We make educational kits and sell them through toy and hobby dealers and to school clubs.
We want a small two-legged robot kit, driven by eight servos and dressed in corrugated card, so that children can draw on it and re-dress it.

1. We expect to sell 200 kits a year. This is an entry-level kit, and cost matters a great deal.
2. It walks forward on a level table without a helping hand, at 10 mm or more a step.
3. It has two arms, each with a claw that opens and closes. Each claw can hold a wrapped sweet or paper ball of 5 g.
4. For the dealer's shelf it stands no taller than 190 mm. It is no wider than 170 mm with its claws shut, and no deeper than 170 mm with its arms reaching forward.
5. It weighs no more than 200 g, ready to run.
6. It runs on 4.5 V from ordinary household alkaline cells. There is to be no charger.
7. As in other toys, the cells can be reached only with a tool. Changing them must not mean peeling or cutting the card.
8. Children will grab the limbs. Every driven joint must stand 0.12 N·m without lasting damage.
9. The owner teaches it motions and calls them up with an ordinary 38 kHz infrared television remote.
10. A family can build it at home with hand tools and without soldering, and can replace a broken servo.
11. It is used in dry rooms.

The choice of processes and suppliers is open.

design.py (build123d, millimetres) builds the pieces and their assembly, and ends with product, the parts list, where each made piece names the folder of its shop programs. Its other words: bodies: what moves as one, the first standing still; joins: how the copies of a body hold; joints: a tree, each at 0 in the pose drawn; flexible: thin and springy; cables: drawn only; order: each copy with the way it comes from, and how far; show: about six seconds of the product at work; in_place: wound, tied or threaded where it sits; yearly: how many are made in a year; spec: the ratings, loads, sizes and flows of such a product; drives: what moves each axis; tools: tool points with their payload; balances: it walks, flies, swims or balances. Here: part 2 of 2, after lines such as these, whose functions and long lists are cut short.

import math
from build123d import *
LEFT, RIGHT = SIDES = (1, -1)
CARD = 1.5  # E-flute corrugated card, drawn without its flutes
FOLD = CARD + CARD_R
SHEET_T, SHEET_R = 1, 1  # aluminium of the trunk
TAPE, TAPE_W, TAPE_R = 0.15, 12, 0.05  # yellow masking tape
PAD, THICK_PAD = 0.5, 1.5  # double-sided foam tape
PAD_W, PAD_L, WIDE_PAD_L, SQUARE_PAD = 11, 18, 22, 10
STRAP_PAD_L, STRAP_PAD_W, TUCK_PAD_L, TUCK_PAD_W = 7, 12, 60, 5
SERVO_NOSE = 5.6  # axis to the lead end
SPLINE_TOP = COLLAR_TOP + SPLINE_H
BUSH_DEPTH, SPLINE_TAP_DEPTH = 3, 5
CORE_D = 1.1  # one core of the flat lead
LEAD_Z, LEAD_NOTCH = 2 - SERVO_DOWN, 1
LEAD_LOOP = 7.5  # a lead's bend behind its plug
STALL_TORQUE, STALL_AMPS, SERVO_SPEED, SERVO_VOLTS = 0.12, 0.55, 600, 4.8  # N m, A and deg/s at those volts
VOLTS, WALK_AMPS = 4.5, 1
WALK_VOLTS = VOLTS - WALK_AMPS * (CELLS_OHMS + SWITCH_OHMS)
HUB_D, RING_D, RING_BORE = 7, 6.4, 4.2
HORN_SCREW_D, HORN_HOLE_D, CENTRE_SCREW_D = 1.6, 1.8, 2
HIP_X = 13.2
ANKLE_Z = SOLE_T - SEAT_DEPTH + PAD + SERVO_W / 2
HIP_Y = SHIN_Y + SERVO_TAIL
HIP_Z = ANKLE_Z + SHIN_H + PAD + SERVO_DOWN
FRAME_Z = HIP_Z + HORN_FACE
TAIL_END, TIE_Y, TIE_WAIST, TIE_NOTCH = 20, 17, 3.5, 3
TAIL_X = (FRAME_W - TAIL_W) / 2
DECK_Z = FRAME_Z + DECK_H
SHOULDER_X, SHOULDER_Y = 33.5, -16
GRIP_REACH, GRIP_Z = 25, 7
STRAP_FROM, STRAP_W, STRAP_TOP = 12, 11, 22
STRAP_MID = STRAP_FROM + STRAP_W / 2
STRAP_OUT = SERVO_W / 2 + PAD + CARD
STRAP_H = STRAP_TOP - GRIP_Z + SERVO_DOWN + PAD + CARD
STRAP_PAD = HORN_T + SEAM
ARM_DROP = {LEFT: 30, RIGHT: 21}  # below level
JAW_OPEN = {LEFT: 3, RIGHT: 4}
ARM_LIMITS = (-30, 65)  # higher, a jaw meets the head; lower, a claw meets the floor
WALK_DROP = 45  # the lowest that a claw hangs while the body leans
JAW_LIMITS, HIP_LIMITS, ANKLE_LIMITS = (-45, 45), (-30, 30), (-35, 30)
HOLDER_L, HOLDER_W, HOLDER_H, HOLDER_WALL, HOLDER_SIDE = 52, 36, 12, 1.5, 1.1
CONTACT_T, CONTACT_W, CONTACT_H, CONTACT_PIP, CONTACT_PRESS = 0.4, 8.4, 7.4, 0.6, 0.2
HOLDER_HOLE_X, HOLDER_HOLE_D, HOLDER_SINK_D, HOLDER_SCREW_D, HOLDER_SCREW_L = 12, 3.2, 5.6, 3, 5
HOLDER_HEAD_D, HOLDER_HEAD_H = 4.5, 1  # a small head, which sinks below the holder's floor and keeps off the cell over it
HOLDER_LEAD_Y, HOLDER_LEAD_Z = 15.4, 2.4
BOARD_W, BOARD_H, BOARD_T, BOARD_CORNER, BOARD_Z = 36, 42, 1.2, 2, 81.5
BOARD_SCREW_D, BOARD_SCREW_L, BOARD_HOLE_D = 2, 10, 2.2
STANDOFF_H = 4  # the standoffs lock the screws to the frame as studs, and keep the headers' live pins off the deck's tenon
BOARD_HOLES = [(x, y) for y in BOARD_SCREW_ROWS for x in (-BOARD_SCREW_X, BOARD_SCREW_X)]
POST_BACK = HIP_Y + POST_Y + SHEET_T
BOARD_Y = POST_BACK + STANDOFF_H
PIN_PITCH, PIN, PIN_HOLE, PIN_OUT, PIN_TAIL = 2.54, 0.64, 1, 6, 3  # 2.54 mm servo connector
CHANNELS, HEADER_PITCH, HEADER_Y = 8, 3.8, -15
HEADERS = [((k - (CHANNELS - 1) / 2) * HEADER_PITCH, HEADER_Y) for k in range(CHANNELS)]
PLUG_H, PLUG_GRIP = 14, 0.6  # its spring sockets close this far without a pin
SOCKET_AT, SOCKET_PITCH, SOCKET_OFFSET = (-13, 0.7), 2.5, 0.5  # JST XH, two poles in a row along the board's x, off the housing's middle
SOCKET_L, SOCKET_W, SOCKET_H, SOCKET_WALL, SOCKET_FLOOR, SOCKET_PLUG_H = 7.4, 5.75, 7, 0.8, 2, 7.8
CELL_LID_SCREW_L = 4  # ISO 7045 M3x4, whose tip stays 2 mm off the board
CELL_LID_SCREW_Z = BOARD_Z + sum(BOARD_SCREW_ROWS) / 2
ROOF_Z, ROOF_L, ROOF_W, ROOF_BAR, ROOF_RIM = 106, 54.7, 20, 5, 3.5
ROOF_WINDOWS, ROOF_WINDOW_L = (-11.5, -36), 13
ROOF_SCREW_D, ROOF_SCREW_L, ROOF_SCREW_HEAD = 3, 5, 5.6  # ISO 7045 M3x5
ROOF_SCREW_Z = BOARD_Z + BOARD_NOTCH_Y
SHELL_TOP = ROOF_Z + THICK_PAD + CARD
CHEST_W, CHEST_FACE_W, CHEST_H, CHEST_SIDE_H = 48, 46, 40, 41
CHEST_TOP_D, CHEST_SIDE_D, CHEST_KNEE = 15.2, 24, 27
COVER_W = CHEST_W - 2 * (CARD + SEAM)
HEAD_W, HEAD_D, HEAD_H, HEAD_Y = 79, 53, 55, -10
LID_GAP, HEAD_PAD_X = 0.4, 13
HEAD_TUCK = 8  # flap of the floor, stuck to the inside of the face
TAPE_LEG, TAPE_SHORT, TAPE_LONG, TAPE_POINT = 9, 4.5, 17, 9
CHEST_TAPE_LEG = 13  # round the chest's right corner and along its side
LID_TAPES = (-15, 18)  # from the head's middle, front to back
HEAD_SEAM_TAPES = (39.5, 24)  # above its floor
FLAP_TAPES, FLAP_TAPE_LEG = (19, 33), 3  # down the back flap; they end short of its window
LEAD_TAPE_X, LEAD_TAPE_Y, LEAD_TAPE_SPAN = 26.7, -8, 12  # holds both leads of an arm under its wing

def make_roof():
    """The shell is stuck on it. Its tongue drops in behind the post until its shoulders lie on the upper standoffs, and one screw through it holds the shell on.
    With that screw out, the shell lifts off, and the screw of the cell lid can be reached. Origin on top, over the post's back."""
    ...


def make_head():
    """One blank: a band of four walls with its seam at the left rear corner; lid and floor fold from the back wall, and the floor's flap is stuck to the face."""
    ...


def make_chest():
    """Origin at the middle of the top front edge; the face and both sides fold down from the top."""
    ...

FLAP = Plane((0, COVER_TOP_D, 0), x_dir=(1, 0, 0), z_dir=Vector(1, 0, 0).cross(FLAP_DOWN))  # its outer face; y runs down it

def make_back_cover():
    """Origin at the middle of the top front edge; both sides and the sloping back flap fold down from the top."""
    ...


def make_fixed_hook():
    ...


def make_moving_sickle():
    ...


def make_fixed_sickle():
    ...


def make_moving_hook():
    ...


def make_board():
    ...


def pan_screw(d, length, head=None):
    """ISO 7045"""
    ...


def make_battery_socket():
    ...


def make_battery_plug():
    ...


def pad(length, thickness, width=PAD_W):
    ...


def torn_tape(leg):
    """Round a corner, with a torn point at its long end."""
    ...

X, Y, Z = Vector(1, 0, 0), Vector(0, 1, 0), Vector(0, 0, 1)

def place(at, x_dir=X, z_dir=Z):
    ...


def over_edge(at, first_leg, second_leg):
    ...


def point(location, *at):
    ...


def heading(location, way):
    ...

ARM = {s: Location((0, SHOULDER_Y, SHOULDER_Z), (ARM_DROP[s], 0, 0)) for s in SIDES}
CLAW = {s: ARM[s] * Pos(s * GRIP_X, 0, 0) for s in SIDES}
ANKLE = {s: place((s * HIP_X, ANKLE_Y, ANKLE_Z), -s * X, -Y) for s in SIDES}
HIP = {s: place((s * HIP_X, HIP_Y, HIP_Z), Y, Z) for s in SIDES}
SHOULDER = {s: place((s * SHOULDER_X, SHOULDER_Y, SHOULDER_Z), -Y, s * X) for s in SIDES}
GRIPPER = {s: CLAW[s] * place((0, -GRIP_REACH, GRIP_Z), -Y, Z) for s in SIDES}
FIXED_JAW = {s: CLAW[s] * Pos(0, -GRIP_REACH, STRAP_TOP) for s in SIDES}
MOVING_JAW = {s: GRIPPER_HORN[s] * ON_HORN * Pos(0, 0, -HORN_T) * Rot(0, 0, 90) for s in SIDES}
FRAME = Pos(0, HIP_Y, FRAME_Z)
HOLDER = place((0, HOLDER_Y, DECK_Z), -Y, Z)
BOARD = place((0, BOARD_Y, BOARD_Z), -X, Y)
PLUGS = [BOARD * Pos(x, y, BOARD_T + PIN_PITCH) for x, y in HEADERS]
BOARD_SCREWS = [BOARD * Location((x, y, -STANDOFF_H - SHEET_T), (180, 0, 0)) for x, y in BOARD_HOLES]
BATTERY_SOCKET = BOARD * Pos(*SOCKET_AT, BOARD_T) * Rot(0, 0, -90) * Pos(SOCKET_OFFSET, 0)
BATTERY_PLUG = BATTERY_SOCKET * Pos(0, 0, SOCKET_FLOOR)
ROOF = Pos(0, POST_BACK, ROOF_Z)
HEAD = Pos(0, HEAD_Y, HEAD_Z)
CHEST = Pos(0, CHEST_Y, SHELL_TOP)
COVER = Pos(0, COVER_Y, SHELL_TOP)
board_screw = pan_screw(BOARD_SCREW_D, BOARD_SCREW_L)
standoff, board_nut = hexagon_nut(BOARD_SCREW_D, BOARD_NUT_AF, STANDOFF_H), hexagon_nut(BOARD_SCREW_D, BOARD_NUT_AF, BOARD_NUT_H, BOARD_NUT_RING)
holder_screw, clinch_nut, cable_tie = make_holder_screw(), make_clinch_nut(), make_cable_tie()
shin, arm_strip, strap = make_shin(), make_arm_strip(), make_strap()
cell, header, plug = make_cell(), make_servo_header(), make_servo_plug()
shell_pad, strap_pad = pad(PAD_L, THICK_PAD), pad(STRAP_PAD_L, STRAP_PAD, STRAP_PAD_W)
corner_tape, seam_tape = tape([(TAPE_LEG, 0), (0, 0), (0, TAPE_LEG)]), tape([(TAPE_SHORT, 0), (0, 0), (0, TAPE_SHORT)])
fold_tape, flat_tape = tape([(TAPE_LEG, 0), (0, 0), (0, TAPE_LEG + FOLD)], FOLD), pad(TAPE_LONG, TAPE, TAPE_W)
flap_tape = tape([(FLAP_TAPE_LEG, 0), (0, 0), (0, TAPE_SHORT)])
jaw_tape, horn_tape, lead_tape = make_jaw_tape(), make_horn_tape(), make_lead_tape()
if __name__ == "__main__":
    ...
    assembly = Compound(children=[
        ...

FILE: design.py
        place((0, POST_BACK - 2 * SHEET_T, CELL_LID_SCREW_Z), X, -Y) * pan_screw(ROOF_SCREW_D, CELL_LID_SCREW_L, ROOF_SCREW_HEAD),  # Lid screw-1
        BOARD * make_board(),  # Board-1
        *[at * board_screw for at in BOARD_SCREWS],  # Board screw
        *[BOARD * Pos(x, y, -STANDOFF_H) * standoff for x, y in BOARD_HOLES],  # Standoff
        *[BOARD * Pos(x, y, BOARD_T) * board_nut for x, y in BOARD_HOLES],  # Board nut
        *[BOARD * Pos(x, y, BOARD_T) * header for x, y in HEADERS],  # Servo header
        *[at * plug for at in PLUGS],  # Servo plug
        BATTERY_SOCKET * make_battery_socket(),  # Battery socket-1
        BATTERY_PLUG * make_battery_plug(),  # Battery plug-1
        *[CLAW[s] * place((0, -STRAP_MID, STRAP_TOP), s * X, Z) * strap for s in SIDES],  # Strap
        FIXED_JAW[LEFT] * make_fixed_hook(),  # Fixed hook-1
        MOVING_JAW[LEFT] * make_moving_sickle(),  # Moving sickle-1
        FIXED_JAW[RIGHT] * make_fixed_sickle(),  # Fixed sickle-1
        MOVING_JAW[RIGHT] * make_moving_hook(),  # Moving hook-1
        ROOF * make_roof(),  # Roof-1
        place((0, POST_BACK + SHEET_T, ROOF_SCREW_Z), X, Y) * pan_screw(ROOF_SCREW_D, ROOF_SCREW_L, ROOF_SCREW_HEAD),  # Roof screw-1
        COVER * make_back_cover(),  # Back cover-1
        CHEST * make_chest(),  # Chest-1
        HEAD * make_head(),  # Head-1
        HEAD * place((0, CARD - HEAD_D / 2, HEAD_TUCK - TUCK_PAD_W / 2), X, Y) * pad(TUCK_PAD_L, PAD, TUCK_PAD_W),  # Tuck pad-1
        ROOF * Pos(0, sum(ROOF_WINDOWS) / 2, 0) * shell_pad,  # Shell pad-1
        ROOF * Pos(0, PAD_W / 2 + 0.5 - ROOF_L, 0) * shell_pad,  # Shell pad-2
        *[place((s * HEAD_PAD_X, HEAD_Y, SHELL_TOP), Y, Z) * shell_pad for s in SIDES],  # Shell pad
        *[HEAD * over_edge((s * HEAD_W / 2, y, HEAD_H), -s * X, -Z) * corner_tape for s in SIDES for y in LID_TAPES],  # Corner tape
        *[CLAW[s] * over_edge((s * STRAP_OUT, -STRAP_MID, STRAP_TOP - STRAP_H), -s * X, Z) * corner_tape for s in SIDES],  # Corner tape
        *[HEAD * over_edge((HEAD_W / 2, HEAD_D / 2, z), -X, -Y) * seam_tape for z in HEAD_SEAM_TAPES],  # Seam tape
        *[COVER * FLAP.location * over_edge((s * COVER_W / 2, y, 0), -s * X, -Z) * flap_tape for s in SIDES for y in FLAP_TAPES],  # Flap tape
        *[CHEST * over_edge((s * CHEST_W / 2, CHEST_TOP_D - TAPE_W / 2, 0), -s * X, -Z) * fold_tape for s in SIDES],  # Fold tape
        CHEST * over_edge((CHEST_W / 2, 0, TAPE_W / 2 - CHEST_H), Y, -X) * torn_tape(TAPE_SHORT),  # Torn tape-1
        CHEST * over_edge((-CHEST_W / 2, 0, TAPE_W / 2 - CHEST_H + FOLD), X, Y) * torn_tape(CHEST_TAPE_LEG),  # Chest tape-1
        CHEST * place((0, CHEST_TOP_D, 0), Y, Z) * flat_tape,  # Flat tape-1
        *[CLAW[s] * place((0, -STRAP_MID, STRAP_TOP + CARD), s * X, -s * Y) * jaw_tape for s in SIDES],  # Jaw tape
        *[MOVING_JAW[s] * place((0, -HUB_D / 2 - 0.5 - TAPE_W / 2, 0), X, -Y) * horn_tape for s in SIDES],  # Horn tape
        *[place((s * LEAD_TAPE_X, LEAD_TAPE_Y, DECK_Z - SHEET_T), X, Y) * lead_tape for s in SIDES],  # Lead tape
        *[FRAME * place((s * TAIL_X, TIE_Y, 0), X, -Y) * cable_tie for s in SIDES],  # Cable tie
    ])

NAME = {LEFT: "left", RIGHT: "right"}
SOLE = {LEFT: "Sole-1", RIGHT: "Right sole-1"}
FIXED = {LEFT: "Fixed hook-1", RIGHT: "Fixed sickle-1"}
MOVING = {LEFT: "Moving sickle-1", RIGHT: "Moving hook-1"}
AT_ANKLE, AT_HIP, AT_SHOULDER, AT_GRIPPER = range(4)


def one(piece, s, pair=0):
    """The copy on side s of that pair; left comes first."""
    return f"{piece}-{2 * pair + 1 + SIDES.index(s)}"


def both(piece, pair=0):
    return [one(piece, s, pair) for s in SIDES]


def some(piece, first, last):
    return [f"{piece}-{k}" for k in range(first, last + 1)]


def servo(s, pair):
    return [one("Servo case", s, pair), one("Servo output", s, pair)]


def horn_screws(s, pair):
    return both("Horn screw", pair + SIDES.index(s))


def turning(s, pair):
    return [one(piece, s, pair) for piece in ("Servo output", "Horn", "Centre screw")]


def pads(s):
    """The pads of one side, by where they stick."""
    places = {"Wide pad": ("sole", "wing"), "Long pad": ("flange", "strip", "strap side"), "Square pad": ("heel", "wall", "strap foot"), "Strap pad": ("strap",)}
    return {where: one(piece, s, pair) for piece, row in places.items() for pair, where in enumerate(row)}


def limb_bodies(s):
    at = pads(s)
    return {
        f"{NAME[s]} leg": [one("Servo case", s, AT_HIP), at["flange"], at["heel"], one("Shin", s), *turning(s, AT_ANKLE), *horn_screws(s, AT_ANKLE)],
        f"{NAME[s]} foot": [SOLE[s], at["sole"], one("Servo case", s, AT_ANKLE)],
        f"{NAME[s]} arm": [one("Arm strip", s), *turning(s, AT_SHOULDER), *horn_screws(s, AT_SHOULDER), at["strip"], one("Servo case", s, AT_GRIPPER),
                           one("Strap", s), at["strap"], at["strap side"], at["strap foot"], FIXED[s], one("Jaw tape", s), one("Corner tape", s, 2)],
        f"{NAME[s]} jaw": [MOVING[s], *turning(s, AT_GRIPPER), one("Horn tape", s)],
    }


def stuck(adhesive, *others):
    return [[adhesive, other, "glue"] for other in others]


def limb_joins(s):
    # The kit's servos are taped on and their ears stay empty. Ankle, hip and shoulder each have a seat that places and clocks them.
    at = pads(s)
    ankle, hip, shoulder, gripper = [one("Servo case", s, pair) for pair in (AT_ANKLE, AT_HIP, AT_SHOULDER, AT_GRIPPER)]
    return [
        *stuck(at["sole"], SOLE[s], ankle),
        *stuck(at["flange"], one("Shin", s), hip), *stuck(at["heel"], one("Shin", s), hip),
        *stuck(at["wing"], "Deck-1", shoulder), *stuck(at["wall"], "Deck-1", shoulder),
        *stuck(at["strip"], one("Arm strip", s), gripper),
        *stuck(at["strap side"], one("Strap", s), gripper), *stuck(at["strap foot"], one("Strap", s), gripper),
        *stuck(at["strap"], one("Strap", s), one("Arm strip", s)),
        *stuck(one("Corner tape", s, 2), one("Strap", s)),
        [FIXED[s], one("Strap", s), "glue"],  # card to card, with wood glue
        *stuck(one("Jaw tape", s), one("Strap", s), FIXED[s]),
        *stuck(one("Horn tape", s), one("Horn", s, AT_GRIPPER), MOVING[s]),
        *stuck(one("Lead tape", s), "Deck-1"),
        [one("Cable tie", s), "Frame-1", "tie"],
    ]


def limb_joints(s):
    side = NAME[s]
    hinge = lambda name, on, moves, at, axis, limits, pose=0: {"name": f"{side} {name}", "type": "hinge", "on": on, "moves": f"{side} {moves}", "at": at.position, "axis": axis, "range": [v - pose for v in limits]}
    return [
        hinge("hip", "trunk", "leg", HIP[s], Z, HIP_LIMITS),
        hinge("ankle", f"{side} leg", "foot", ANKLE[s], s * Y, ANKLE_LIMITS),
        hinge("shoulder", "trunk", "arm", SHOULDER[s], X, ARM_LIMITS, ARM_DROP[s]),
        hinge("gripper", f"{side} arm", "jaw", GRIPPER[s], heading(ARM[s], s * Z), JAW_LIMITS, JAW_OPEN[s]),
    ]


def put(copies, way, travel=20):
    return {"put": [copies] if isinstance(copies, str) else copies, "from": way, "travel": travel}


def leg_steps(s):
    shin, hip, leg, at = f"{NAME[s]} shin", f"{NAME[s]} hip servo", f"{NAME[s]} leg", pads(s)
    return [
        {"group": shin, "steps": [{"put": [one("Shin", s)]}, put(one("Horn", s, AT_ANKLE), Y, 30), put(horn_screws(s, AT_ANKLE), Y, 30)]},
        {"group": hip, "steps": [{"put": servo(s, AT_HIP)}, put(at["heel"], Y)]},
        {"group": leg, "steps": [{"put": [SOLE[s]]}, put(at["sole"], Z), put(servo(s, AT_ANKLE), Z), put(f"@{shin}", -Y, 40),
                                 put(one("Centre screw", s, AT_ANKLE), -Y), put(at["flange"], Z), put(f"@{hip}", Z - Y / 10)]},
        put(one("Horn", s, AT_HIP), -Z), put(both("Hip screw", SIDES.index(s)), -Z), put(both("Hip nut", SIDES.index(s)), Z, 55),
        put(f"@{leg}", -Z), put(one("Centre screw", s, AT_HIP), Z, 55),
    ]


def shoulder_steps(s):
    at = pads(s)
    return [put(at["wing"], Z), put(at["wall"], Z - Y), put(servo(s, AT_SHOULDER), Z - Y / 2, 40)]


def arm_steps(s):
    strip, gripper, out, up, at = f"{NAME[s]} strip", f"{NAME[s]} gripper", s * X, heading(ARM[s], Z), pads(s)
    return [
        {"group": strip, "steps": [{"put": [one("Arm strip", s)]}, put(one("Horn", s, AT_SHOULDER), -out), *[put(screw, -out) for screw in horn_screws(s, AT_SHOULDER)], put(at["strap"], -out)]},
        put(f"@{strip}", out), put(one("Centre screw", s, AT_SHOULDER), out), put(at["strip"], out),
        {"group": gripper, "steps": [{"put": servo(s, AT_GRIPPER)}, put(one("Horn", s, AT_GRIPPER), up), put(one("Centre screw", s, AT_GRIPPER), up), put(MOVING[s], up),
                                     {"put": [one("Horn tape", s)], "in_place": "wound"}, put(at["strap side"], out), put(at["strap foot"], -up)]},
        put(f"@{gripper}", out, 50), {"put": [one("Strap", s)], "in_place": "wound"}, put(FIXED[s], up),
        put(one("Jaw tape", s), up + out), put(one("Corner tape", s, 2), out - up),
    ]


def lead(channel, way):
    """A servo's flat lead, core by core, from its plug: each stop is (body, place, heading, the way that the cores lie side by side)."""
    start = point(PLUGS[channel], 0, 0, PLUG_H - 0.5)
    behind = ("trunk", start + Vector(0, LEAD_LOOP, -LEAD_LOOP - 2), -Z, Y * CORE_D)
    stops = [("trunk", start, Y, Z * PIN_PITCH), behind, *[(body, at, run, across * CORE_D) for body, at, run, across in way]]
    return [{"d": CORE_D, "finish": f"{colour} plastic", "through": [[body, at + across * k, run] for body, at, run, across in stops]}
            for k, colour in ((-1, "#4a2c20"), (0, "#b3261e"), (1, "#e0701c"))]


def limb_leads(s):
    """Each lead is cut to the way drawn, slack included, and crimped into its plug, so that none is left over. A leg's two are tied to the frame, an arm's two taped to the deck."""
    side, at = NAME[s], lambda x, y, z: Vector(s * x, y, z)
    channel = lambda pair: pair if s == LEFT else CHANNELS - 1 - pair
    notch = lambda case: (point(case, SERVO_NOSE - LEAD_NOTCH, 0, LEAD_Z), heading(case, -X))
    taped = lambda layer: [("trunk", at(LEAD_TAPE_X, LEAD_TAPE_Y + end * TAPE_W / 2, DECK_Z - SHEET_T - (layer - 0.5) * CORE_D), -Y, s * X) for end in (1, -1)]
    tied = lambda layer: [("trunk", at(TAIL_X, HIP_Y + TIE_Y + end * TIE_NOTCH / 2, FRAME_Z - (layer - 0.5) * CORE_D), -Y, s * X) for end in (1, -1)]
    shoulder_x, gripper_z = SHOULDER_X + LEAD_Z, GRIP_Z + LEAD_Z
    claw = lambda x, y, z: point(CLAW[s], s * x, y, z)
    ahead, up = heading(ARM[s], -Y), heading(ARM[s], Z)
    return [
        *lead(channel(3), [("trunk", at(8, 35, 49), at(1, -1, 0), -Z), *tied(2), ("trunk", at(TAIL_X, 15.5, 51), -Z, s * X), (f"{side} leg", at(15, 26, 35), -Z, s * X),
                           (f"{side} foot", at(9, 22, 14), at(-0.7, -0.3, -0.6), at(0.7, 0, -0.7)), (f"{side} foot", at(4.3, 15.5, ANKLE_Z), -Y, -Z), (f"{side} foot", *notch(ANKLE[s]), -Z)]),
        *lead(channel(2), [("trunk", at(11, 36, 53), at(1, -1, 0), -Z), *tied(1), ("trunk", at(TAIL_X, 14.4, 51), -Z, s * X), (f"{side} leg", at(14, 20, 39), -Z, s * X),
                           (f"{side} leg", at(HIP_X, 13, HIP_Z + LEAD_Z), -Y, s * X), (f"{side} leg", *notch(HIP[s]), s * X)]),
        *lead(channel(1), [("trunk", at(17, 39, 52), at(1, -0.5, 0), -Z), ("trunk", at(24, 16, 61), at(0.2, -1, 0.4), at(0.7, 0, -0.7)), *taped(1),
                           ("trunk", at(shoulder_x, -27, 63), -Y, -Z), ("trunk", at(shoulder_x, -32, 68), Z, -Y), ("trunk", *notch(SHOULDER[s]), Z)]),
        *lead(channel(0), [("trunk", at(22, 40, 52), at(1, -0.5, 0), -Z), ("trunk", at(28, 16, 58), at(0, -1, 0.4), at(0.7, 0, -0.7)), *taped(2),
                           ("trunk", at(LEAD_TAPE_X, -21, 57), -Z, s * X), ("trunk", at(26, -21, 47), -Z, -Y),
                           ("trunk", at(31, -21, 42), s * X, -Y), ("trunk", at(36, -19, 52), at(0.1, 0.2, 1), -Y),
                           (f"{side} arm", claw(-8, -4, -12), s * X + ahead * 0.3, ahead), (f"{side} arm", claw(0, -18, gripper_z - 9), ahead, -s * X),
                           (f"{side} arm", claw(0, -GRIP_REACH - SERVO_NOSE - 1, gripper_z - 9), ahead, -s * X),
                           (f"{side} arm", claw(0, -GRIP_REACH - SERVO_NOSE - 5.5, gripper_z - 4.5), up, -s * X), (f"{side} arm", *notch(GRIPPER[s]), -s * X)]),
    ]


def battery_leads():
    """Red from the left cell's plus, at the back; black from the right cell's minus, at the front, along the tray. Each passes its own edge of the board,
    and black crosses behind it over the servos' plugs, so that the holder goes on and comes off with its plug."""
    contact = HOLDER_L / 2 - HOLDER_WALL - CONTACT_T / 2
    edge, low = (BOARD_W + COVER_W - 2 * CARD) / 4, DECK_Z + HOLDER_LEAD_Z
    round_board = lambda s, start: [*[(point(HOLDER, x, s * HOLDER_LEAD_Y, HOLDER_LEAD_Z), Y) for x in (start, -HOLDER_L / 2)], (Vector(s * edge, BOARD_Y + BOARD_T, low), Y)]

    def to_plug(pole):
        end = point(BATTERY_PLUG, -SOCKET_OFFSET, -pole * SOCKET_PITCH / 2, SOCKET_PLUG_H - 0.5)
        return [(end + Vector(pole, 5, -5), Z), (end, -Y)]

    red = [*round_board(LEFT, -contact), (Vector(edge - 1, 24, low + 2), Y + Z / 3), *to_plug(1)]
    black = [*round_board(RIGHT, contact), (Vector(-13, 24, low + 2), X + Y / 4), (Vector(4, 28, low + 2), X + Y / 4), *to_plug(-1)]
    return [{"d": CORE_D, "finish": f"{colour} plastic", "through": [["trunk", at, run] for at, run in way]} for colour, way in (("red", red), ("black", black))]


SERVO = "hobby servo micro 9 g, 22.5 x 11.2, plastic gears, 0.12 N m at 4.8 V, 0.55 A stall"
BATTERY_HOLDER = "battery holder 3 x AAA, 52 x 36 x 12, leads, 4.5 V"
CARD_BROWN, TAPE_YELLOW = "#ad825c card", "#cfc04e paper"
plywood = lambda folder: {"folder": folder, "material": "plywood", "finish": "#a07c68 plywood"}
card = lambda folder: {"folder": folder, "material": "card", "finish": CARD_BROWN}
aluminium = lambda folder: {"folder": folder, "material": "aluminium 5052-H32", "finish": "aluminium"}
foam_tape = lambda length, width, thickness, grams: {"bought": f"double-sided foam tape, cut to {length} x {width} x {thickness:g}", "material": "foam", "finish": "light grey plastic", "grams": grams}
masking_tape = lambda length: {"bought": f"masking tape 12 mm, torn off {length} long", "material": "paper", "finish": TAPE_YELLOW, "grams": 0.02}
lean = lambda s, push=25: {f"{NAME[s]} ankle": -15, f"{NAME[-s]} ankle": push}
swing = lambda s: {**lean(s, 18), "left hip": -30 * s, "right hip": -30 * s, f"{NAME[s]} shoulder": -40, f"{NAME[-s]} shoulder": WALK_DROP - ARM_DROP[-s]}  # on that foot, the other one lifted
LEVEL = {"left ankle": 0, "right ankle": 0}
RATED_TORQUE = STALL_TORQUE * VOLTS / SERVO_VOLTS / 3
PEAK_TORQUE, TOP_SPEED = [value * WALK_VOLTS / SERVO_VOLTS for value in (STALL_TORQUE, SERVO_SPEED)]  # on the rail as it sags in walking

product = {
    "name": "Cardboard servo biped",
    "yearly": 200,
    "pieces": {
        "Head": card("head"), "Chest": card("chest"), "Back cover": card("back_cover"), "Strap": card("strap"),
        "Fixed hook": card("fixed_hook"), "Moving sickle": card("moving_sickle"), "Fixed sickle": card("fixed_sickle"), "Moving hook": card("moving_hook"),
        "Frame": aluminium("frame"), "Deck": aluminium("deck"), "Roof": aluminium("roof"), "Cell lid": aluminium("cell_lid"), "Shin": aluminium("shin"), "Arm strip": aluminium("arm_strip"),
        "Sole": plywood("sole"), "Right sole": plywood("right_sole"),
        "Board": {"folder": "board", "material": "FR4", "finish": "green plastic"},
        "Servo case": {"bought": SERVO, "material": "ABS", "finish": "black plastic", "grams": 7.9},
        "Servo output": {"bought": SERVO, "material": "nylon", "finish": "white plastic", "grams": 0.3,
                         "threads": [{"male": False, "d": CENTRE_SCREW_D, "pitch": 0.4, "from": [0, 0, SPLINE_TOP], "to": [0, 0, SPLINE_TOP - SPLINE_TAP_DEPTH]}]},
        "Horn": {"bought": "servo horn, single arm, 21-tooth spline", "material": "nylon", "finish": "white plastic", "grams": 0.2},
        "Centre screw": {"bought": "ISO7045 M2x5"},  # locks in the nylon spline
        "Horn screw": {"bought": "ISO7045 M1.6x3"},  # it and the hip and holder screws have a locking patch, which isn't drawn
        "Hip screw": {"bought": "ISO7045 M1.6x4"},
        "Hip nut": {"bought": "ISO4032 M1.6"},
        "Board screw": {"bought": "ISO7045 M2x10"},
        "Standoff": {"bought": "hexagon standoff M2 x 4, female-female, 4 across flats, aluminium", "material": "aluminium", "finish": "aluminium", "grams": 0.12,
                     "threads": [{"male": False, "d": BOARD_SCREW_D, "pitch": 0.4, "from": [0, 0, 0], "to": [0, 0, STANDOFF_H]}]},
        "Board nut": {"bought": "ISO10511 M2"},
        "Holder screw": {"bought": "countersunk screw M3x5, small head 4.5 x 1, cross recess", "material": "zinc steel", "finish": "zinc steel", "grams": 0.33,
                         "threads": [{"male": True, "d": HOLDER_SCREW_D, "pitch": 0.5, "from": [0, 0, -HOLDER_HEAD_H], "to": [0, 0, -HOLDER_SCREW_L]}]},
        "Roof screw": {"bought": "ISO7045 M3x5"},
        "Lid screw": {"bought": "ISO7045 M3x4"},
        "Clinch nut": {"bought": "CLINCH M3"},
        "Cable tie": {"bought": "cable tie 2.5 x 100, nylon, 80 N", "material": "pa66", "finish": "natural white nylon", "flexible": True},
        "Holder tray": {"bought": BATTERY_HOLDER, "material": "black plastic", "finish": "black plastic", "grams": 6.5},
        "Holder contacts": {"bought": BATTERY_HOLDER, "material": "spring steel, nickel plated", "finish": "nickel", "grams": 1.1, "flexible": True},
        "Cell": {"bought": "CELL AAA", "finish": "gold", "grams": 11},
        "Servo header": {"bought": "pin header 1x3, 2.54 mm pitch, straight, 3 A", "material": "brass pins in nylon", "finish": "black plastic", "grams": 0.15},
        "Servo plug": {"bought": "servo plug, 3 poles, 2.54 mm pitch, 3 A", "material": "nylon", "finish": "black plastic", "grams": 0.3},
        "Battery socket": {"bought": "JST B2B-XH-A socket, 2 poles, 3 A", "material": "brass pins in nylon", "finish": "white plastic", "grams": 0.3},
        "Battery plug": {"bought": "JST XHP-2 plug, 2 poles, 3 A", "material": "nylon", "finish": "white plastic", "grams": 0.2},
        "Wide pad": foam_tape(WIDE_PAD_L, PAD_L, PAD, 0.06), "Long pad": foam_tape(PAD_L, PAD_W, PAD, 0.03), "Square pad": foam_tape(SQUARE_PAD, SQUARE_PAD, PAD, 0.02),
        "Shell pad": foam_tape(PAD_L, PAD_W, THICK_PAD, 0.06), "Strap pad": foam_tape(STRAP_PAD_L, STRAP_PAD_W, STRAP_PAD, 0.03), "Tuck pad": foam_tape(TUCK_PAD_L, TUCK_PAD_W, PAD, 0.05),
        "Corner tape": masking_tape(18), "Seam tape": masking_tape(9), "Flap tape": masking_tape(8), "Fold tape": masking_tape(20), "Torn tape": masking_tape(21),
        "Chest tape": masking_tape(30), "Flat tape": masking_tape(17), "Jaw tape": masking_tape(22), "Horn tape": masking_tape(35), "Lead tape": masking_tape(16),
    },
    "bodies": {"trunk": ["Frame-1"], **limb_bodies(LEFT), **limb_bodies(RIGHT)},
    "joins": [
        *limb_joins(LEFT), *limb_joins(RIGHT),
        # The sheet flows into a groove of a clinch nut's shank, which isn't drawn
        ["Clinch nut-1", "Frame-1", "press"], ["Clinch nut-2", "Deck-1", "press"], ["Clinch nut-3", "Frame-1", "press"], ["Clinch nut-4", "Frame-1", "press"],
        *[[header, "Board-1", "solder"] for header in (*some("Servo header", 1, CHANNELS), "Battery socket-1")],
        *[[plug, header, "press"] for plug, header in zip(some("Servo plug", 1, CHANNELS), some("Servo header", 1, CHANNELS))],
        ["Battery plug-1", "Battery socket-1", "press"],
        *[[cell_copy, "Holder contacts-1", "clamp"] for cell_copy in some("Cell", 1, 3)],  # each lies between a pip and a spring
        *stuck("Shell pad-1", "Roof-1", "Back cover-1"), *stuck("Shell pad-2", "Roof-1", "Chest-1"),
        *[join for pad_copy in both("Shell pad", 1) for join in stuck(pad_copy, "Back cover-1", "Head-1")],
        *stuck("Head-1", *some("Corner tape", 1, 4), *both("Seam tape"), "Tuck pad-1"),
        *stuck("Back cover-1", *some("Flap tape", 1, 4), "Flat tape-1"),
        *stuck("Chest-1", *both("Fold tape"), "Torn tape-1", "Chest tape-1", "Flat tape-1"),
    ],
    "joints": [*limb_joints(LEFT), *limb_joints(RIGHT)],
    "drives": [{"joint": f"{NAME[s]} {axis}", "by": servo(s, pair), "rated": RATED_TORQUE, "peak": PEAK_TORQUE, "speed": TOP_SPEED, "brake": False}
               for s in SIDES for pair, axis in enumerate(("ankle", "hip", "shoulder", "gripper"))],
    "tools": [{"on": FIXED[s], "at": point(CLAW[s], 0, -62, STRAP_TOP), "payload_kg": 0.005} for s in SIDES],
    "balances": True,
    # Servo rail: three AAA cells, by the red and black leads to J9 (3 A) and the resettable fuse F1, which holds 1.1 A and trips at 2.2 A.
    # New cells give 4.5 V at rest, 3.85 V at the 1 A of walking, and 2.8 V at the 2.6 A of eight stalled servos.
    # The power switch SW1 turns the transistor Q1 off and so cuts everything; it is the only stop. Q2 blocks cells that are put in backwards.
    # Logic rail: 10 mA from the step-up converter U3, which keeps the controller U1 and the infrared receiver U2 on 3.3 V or more however far the servos pull the cells down.
    # Each servo holds its own driver and potentiometer and takes up to 0.55 A, by a three-core lead (brown minus, red plus, orange pulse):
    # J1 left gripper, J2 left shoulder, J3 left hip, J4 left ankle, J5 right ankle, J6 right hip, J7 right shoulder, J8 right gripper.
    # The resonator Y1 times the pulses. U1 reads the servo rail through R2 and R7: a jammed servo keeps it 0.3 V down, and U1 then eases a gripper off or stops the pulses.
    # The owner's television remote teaches and calls the motions through U2, which looks out of the back, with SW2 at program or run. There are no brakes or fans.
    "cables": [*limb_leads(LEFT), *limb_leads(RIGHT), *battery_leads()],
    # Each servo is run to its middle (1.5 ms) before its horn goes on. What the spline's pitch leaves over is taken up in the poses, which are taught on each robot.
    "order": [
        {"put": ["Frame-1"]}, put("Clinch nut-1", -Z), put("Clinch nut-3", -Y), put("Clinch nut-4", Y),
        put(some("Board screw", 1, 4), -Y, 60), put(some("Standoff", 1, 4), Y),
        *leg_steps(LEFT), *leg_steps(RIGHT),
        {"group": "deck", "steps": [{"put": ["Deck-1"]}, put("Clinch nut-2", -Z), *shoulder_steps(LEFT), *shoulder_steps(RIGHT)]},
        {"put": ["@deck"], "path": [-4 * Y, 45 * Z]},
        {"group": "controller", "steps": [{"put": ["Board-1"]}, put([*some("Servo header", 1, CHANNELS), "Battery socket-1"], Y)]},
        put("@controller", Y), put(some("Board nut", 1, 4), Y),
        put(["Holder tray-1", "Holder contacts-1"], Z, 50), put(both("Holder screw"), Z, 50), put(some("Cell", 1, 3), Z, 40),
        put("Cell lid-1", -Y, 60), put("Lid screw-1", -Y, 60),
        *arm_steps(LEFT), *arm_steps(RIGHT),
        put([*some("Servo plug", 1, CHANNELS), "Battery plug-1"], Y), put(both("Lead tape"), -Z, 10), {"put": both("Cable tie"), "in_place": "tied"},
        {"group": "back", "steps": [{"put": ["Back cover-1"]}, *[put(both("Flap tape", SIDES.index(s)), s * X + FLAP.z_dir) for s in SIDES]]},
        {"group": "chest", "steps": [{"put": ["Chest-1"]}, *[put(one("Fold tape", s), s * X + Z) for s in SIDES], put("Torn tape-1", X - Y), put("Chest tape-1", -X - Y)]},
        {"group": "head", "steps": [{"put": ["Head-1"]}, put("Tuck pad-1", -Z), put(both("Seam tape"), X + Y), *[put(both("Corner tape", SIDES.index(s)), s * X + Z) for s in SIDES]]},
        {"group": "shell", "steps": [{"put": ["Roof-1"]}, put(both("Shell pad"), Z), put("@back", Z, 50), put("@chest", Z, 50), put(["Flat tape-1", *both("Shell pad", 1)], Z), put("@head", Z)]},
        put("@shell", Z, 50), put("Roof screw-1", Y, 30),
    ],
    "show": [
        {"move": lean(LEFT), "seconds": 0.6}, {"move": swing(LEFT), "seconds": 0.7}, {"move": LEVEL, "seconds": 0.4},
        {"move": lean(RIGHT), "seconds": 0.6}, {"move": swing(RIGHT), "seconds": 0.9}, {"move": LEVEL, "seconds": 0.4},
        {"move": {"left hip": 0, "right hip": 0, "left shoulder": -50, "right shoulder": -42, "left gripper": 40, "right gripper": 40}, "seconds": 1},
        {"move": {"left gripper": -3, "right gripper": -4}, "seconds": 0.6},
        {"move": {"left shoulder": 0, "right shoulder": 0, "left gripper": 0, "right gripper": 0}, "seconds": 0.8},
    ],
    "spec": {
        "grams": 183,
        "volts": VOLTS,
        "loads": [{"joint": f"{NAME[s]} {axis}", "newton_metres": STALL_TORQUE} for s in SIDES for axis in ("ankle", "hip", "shoulder", "gripper")],
    },
}
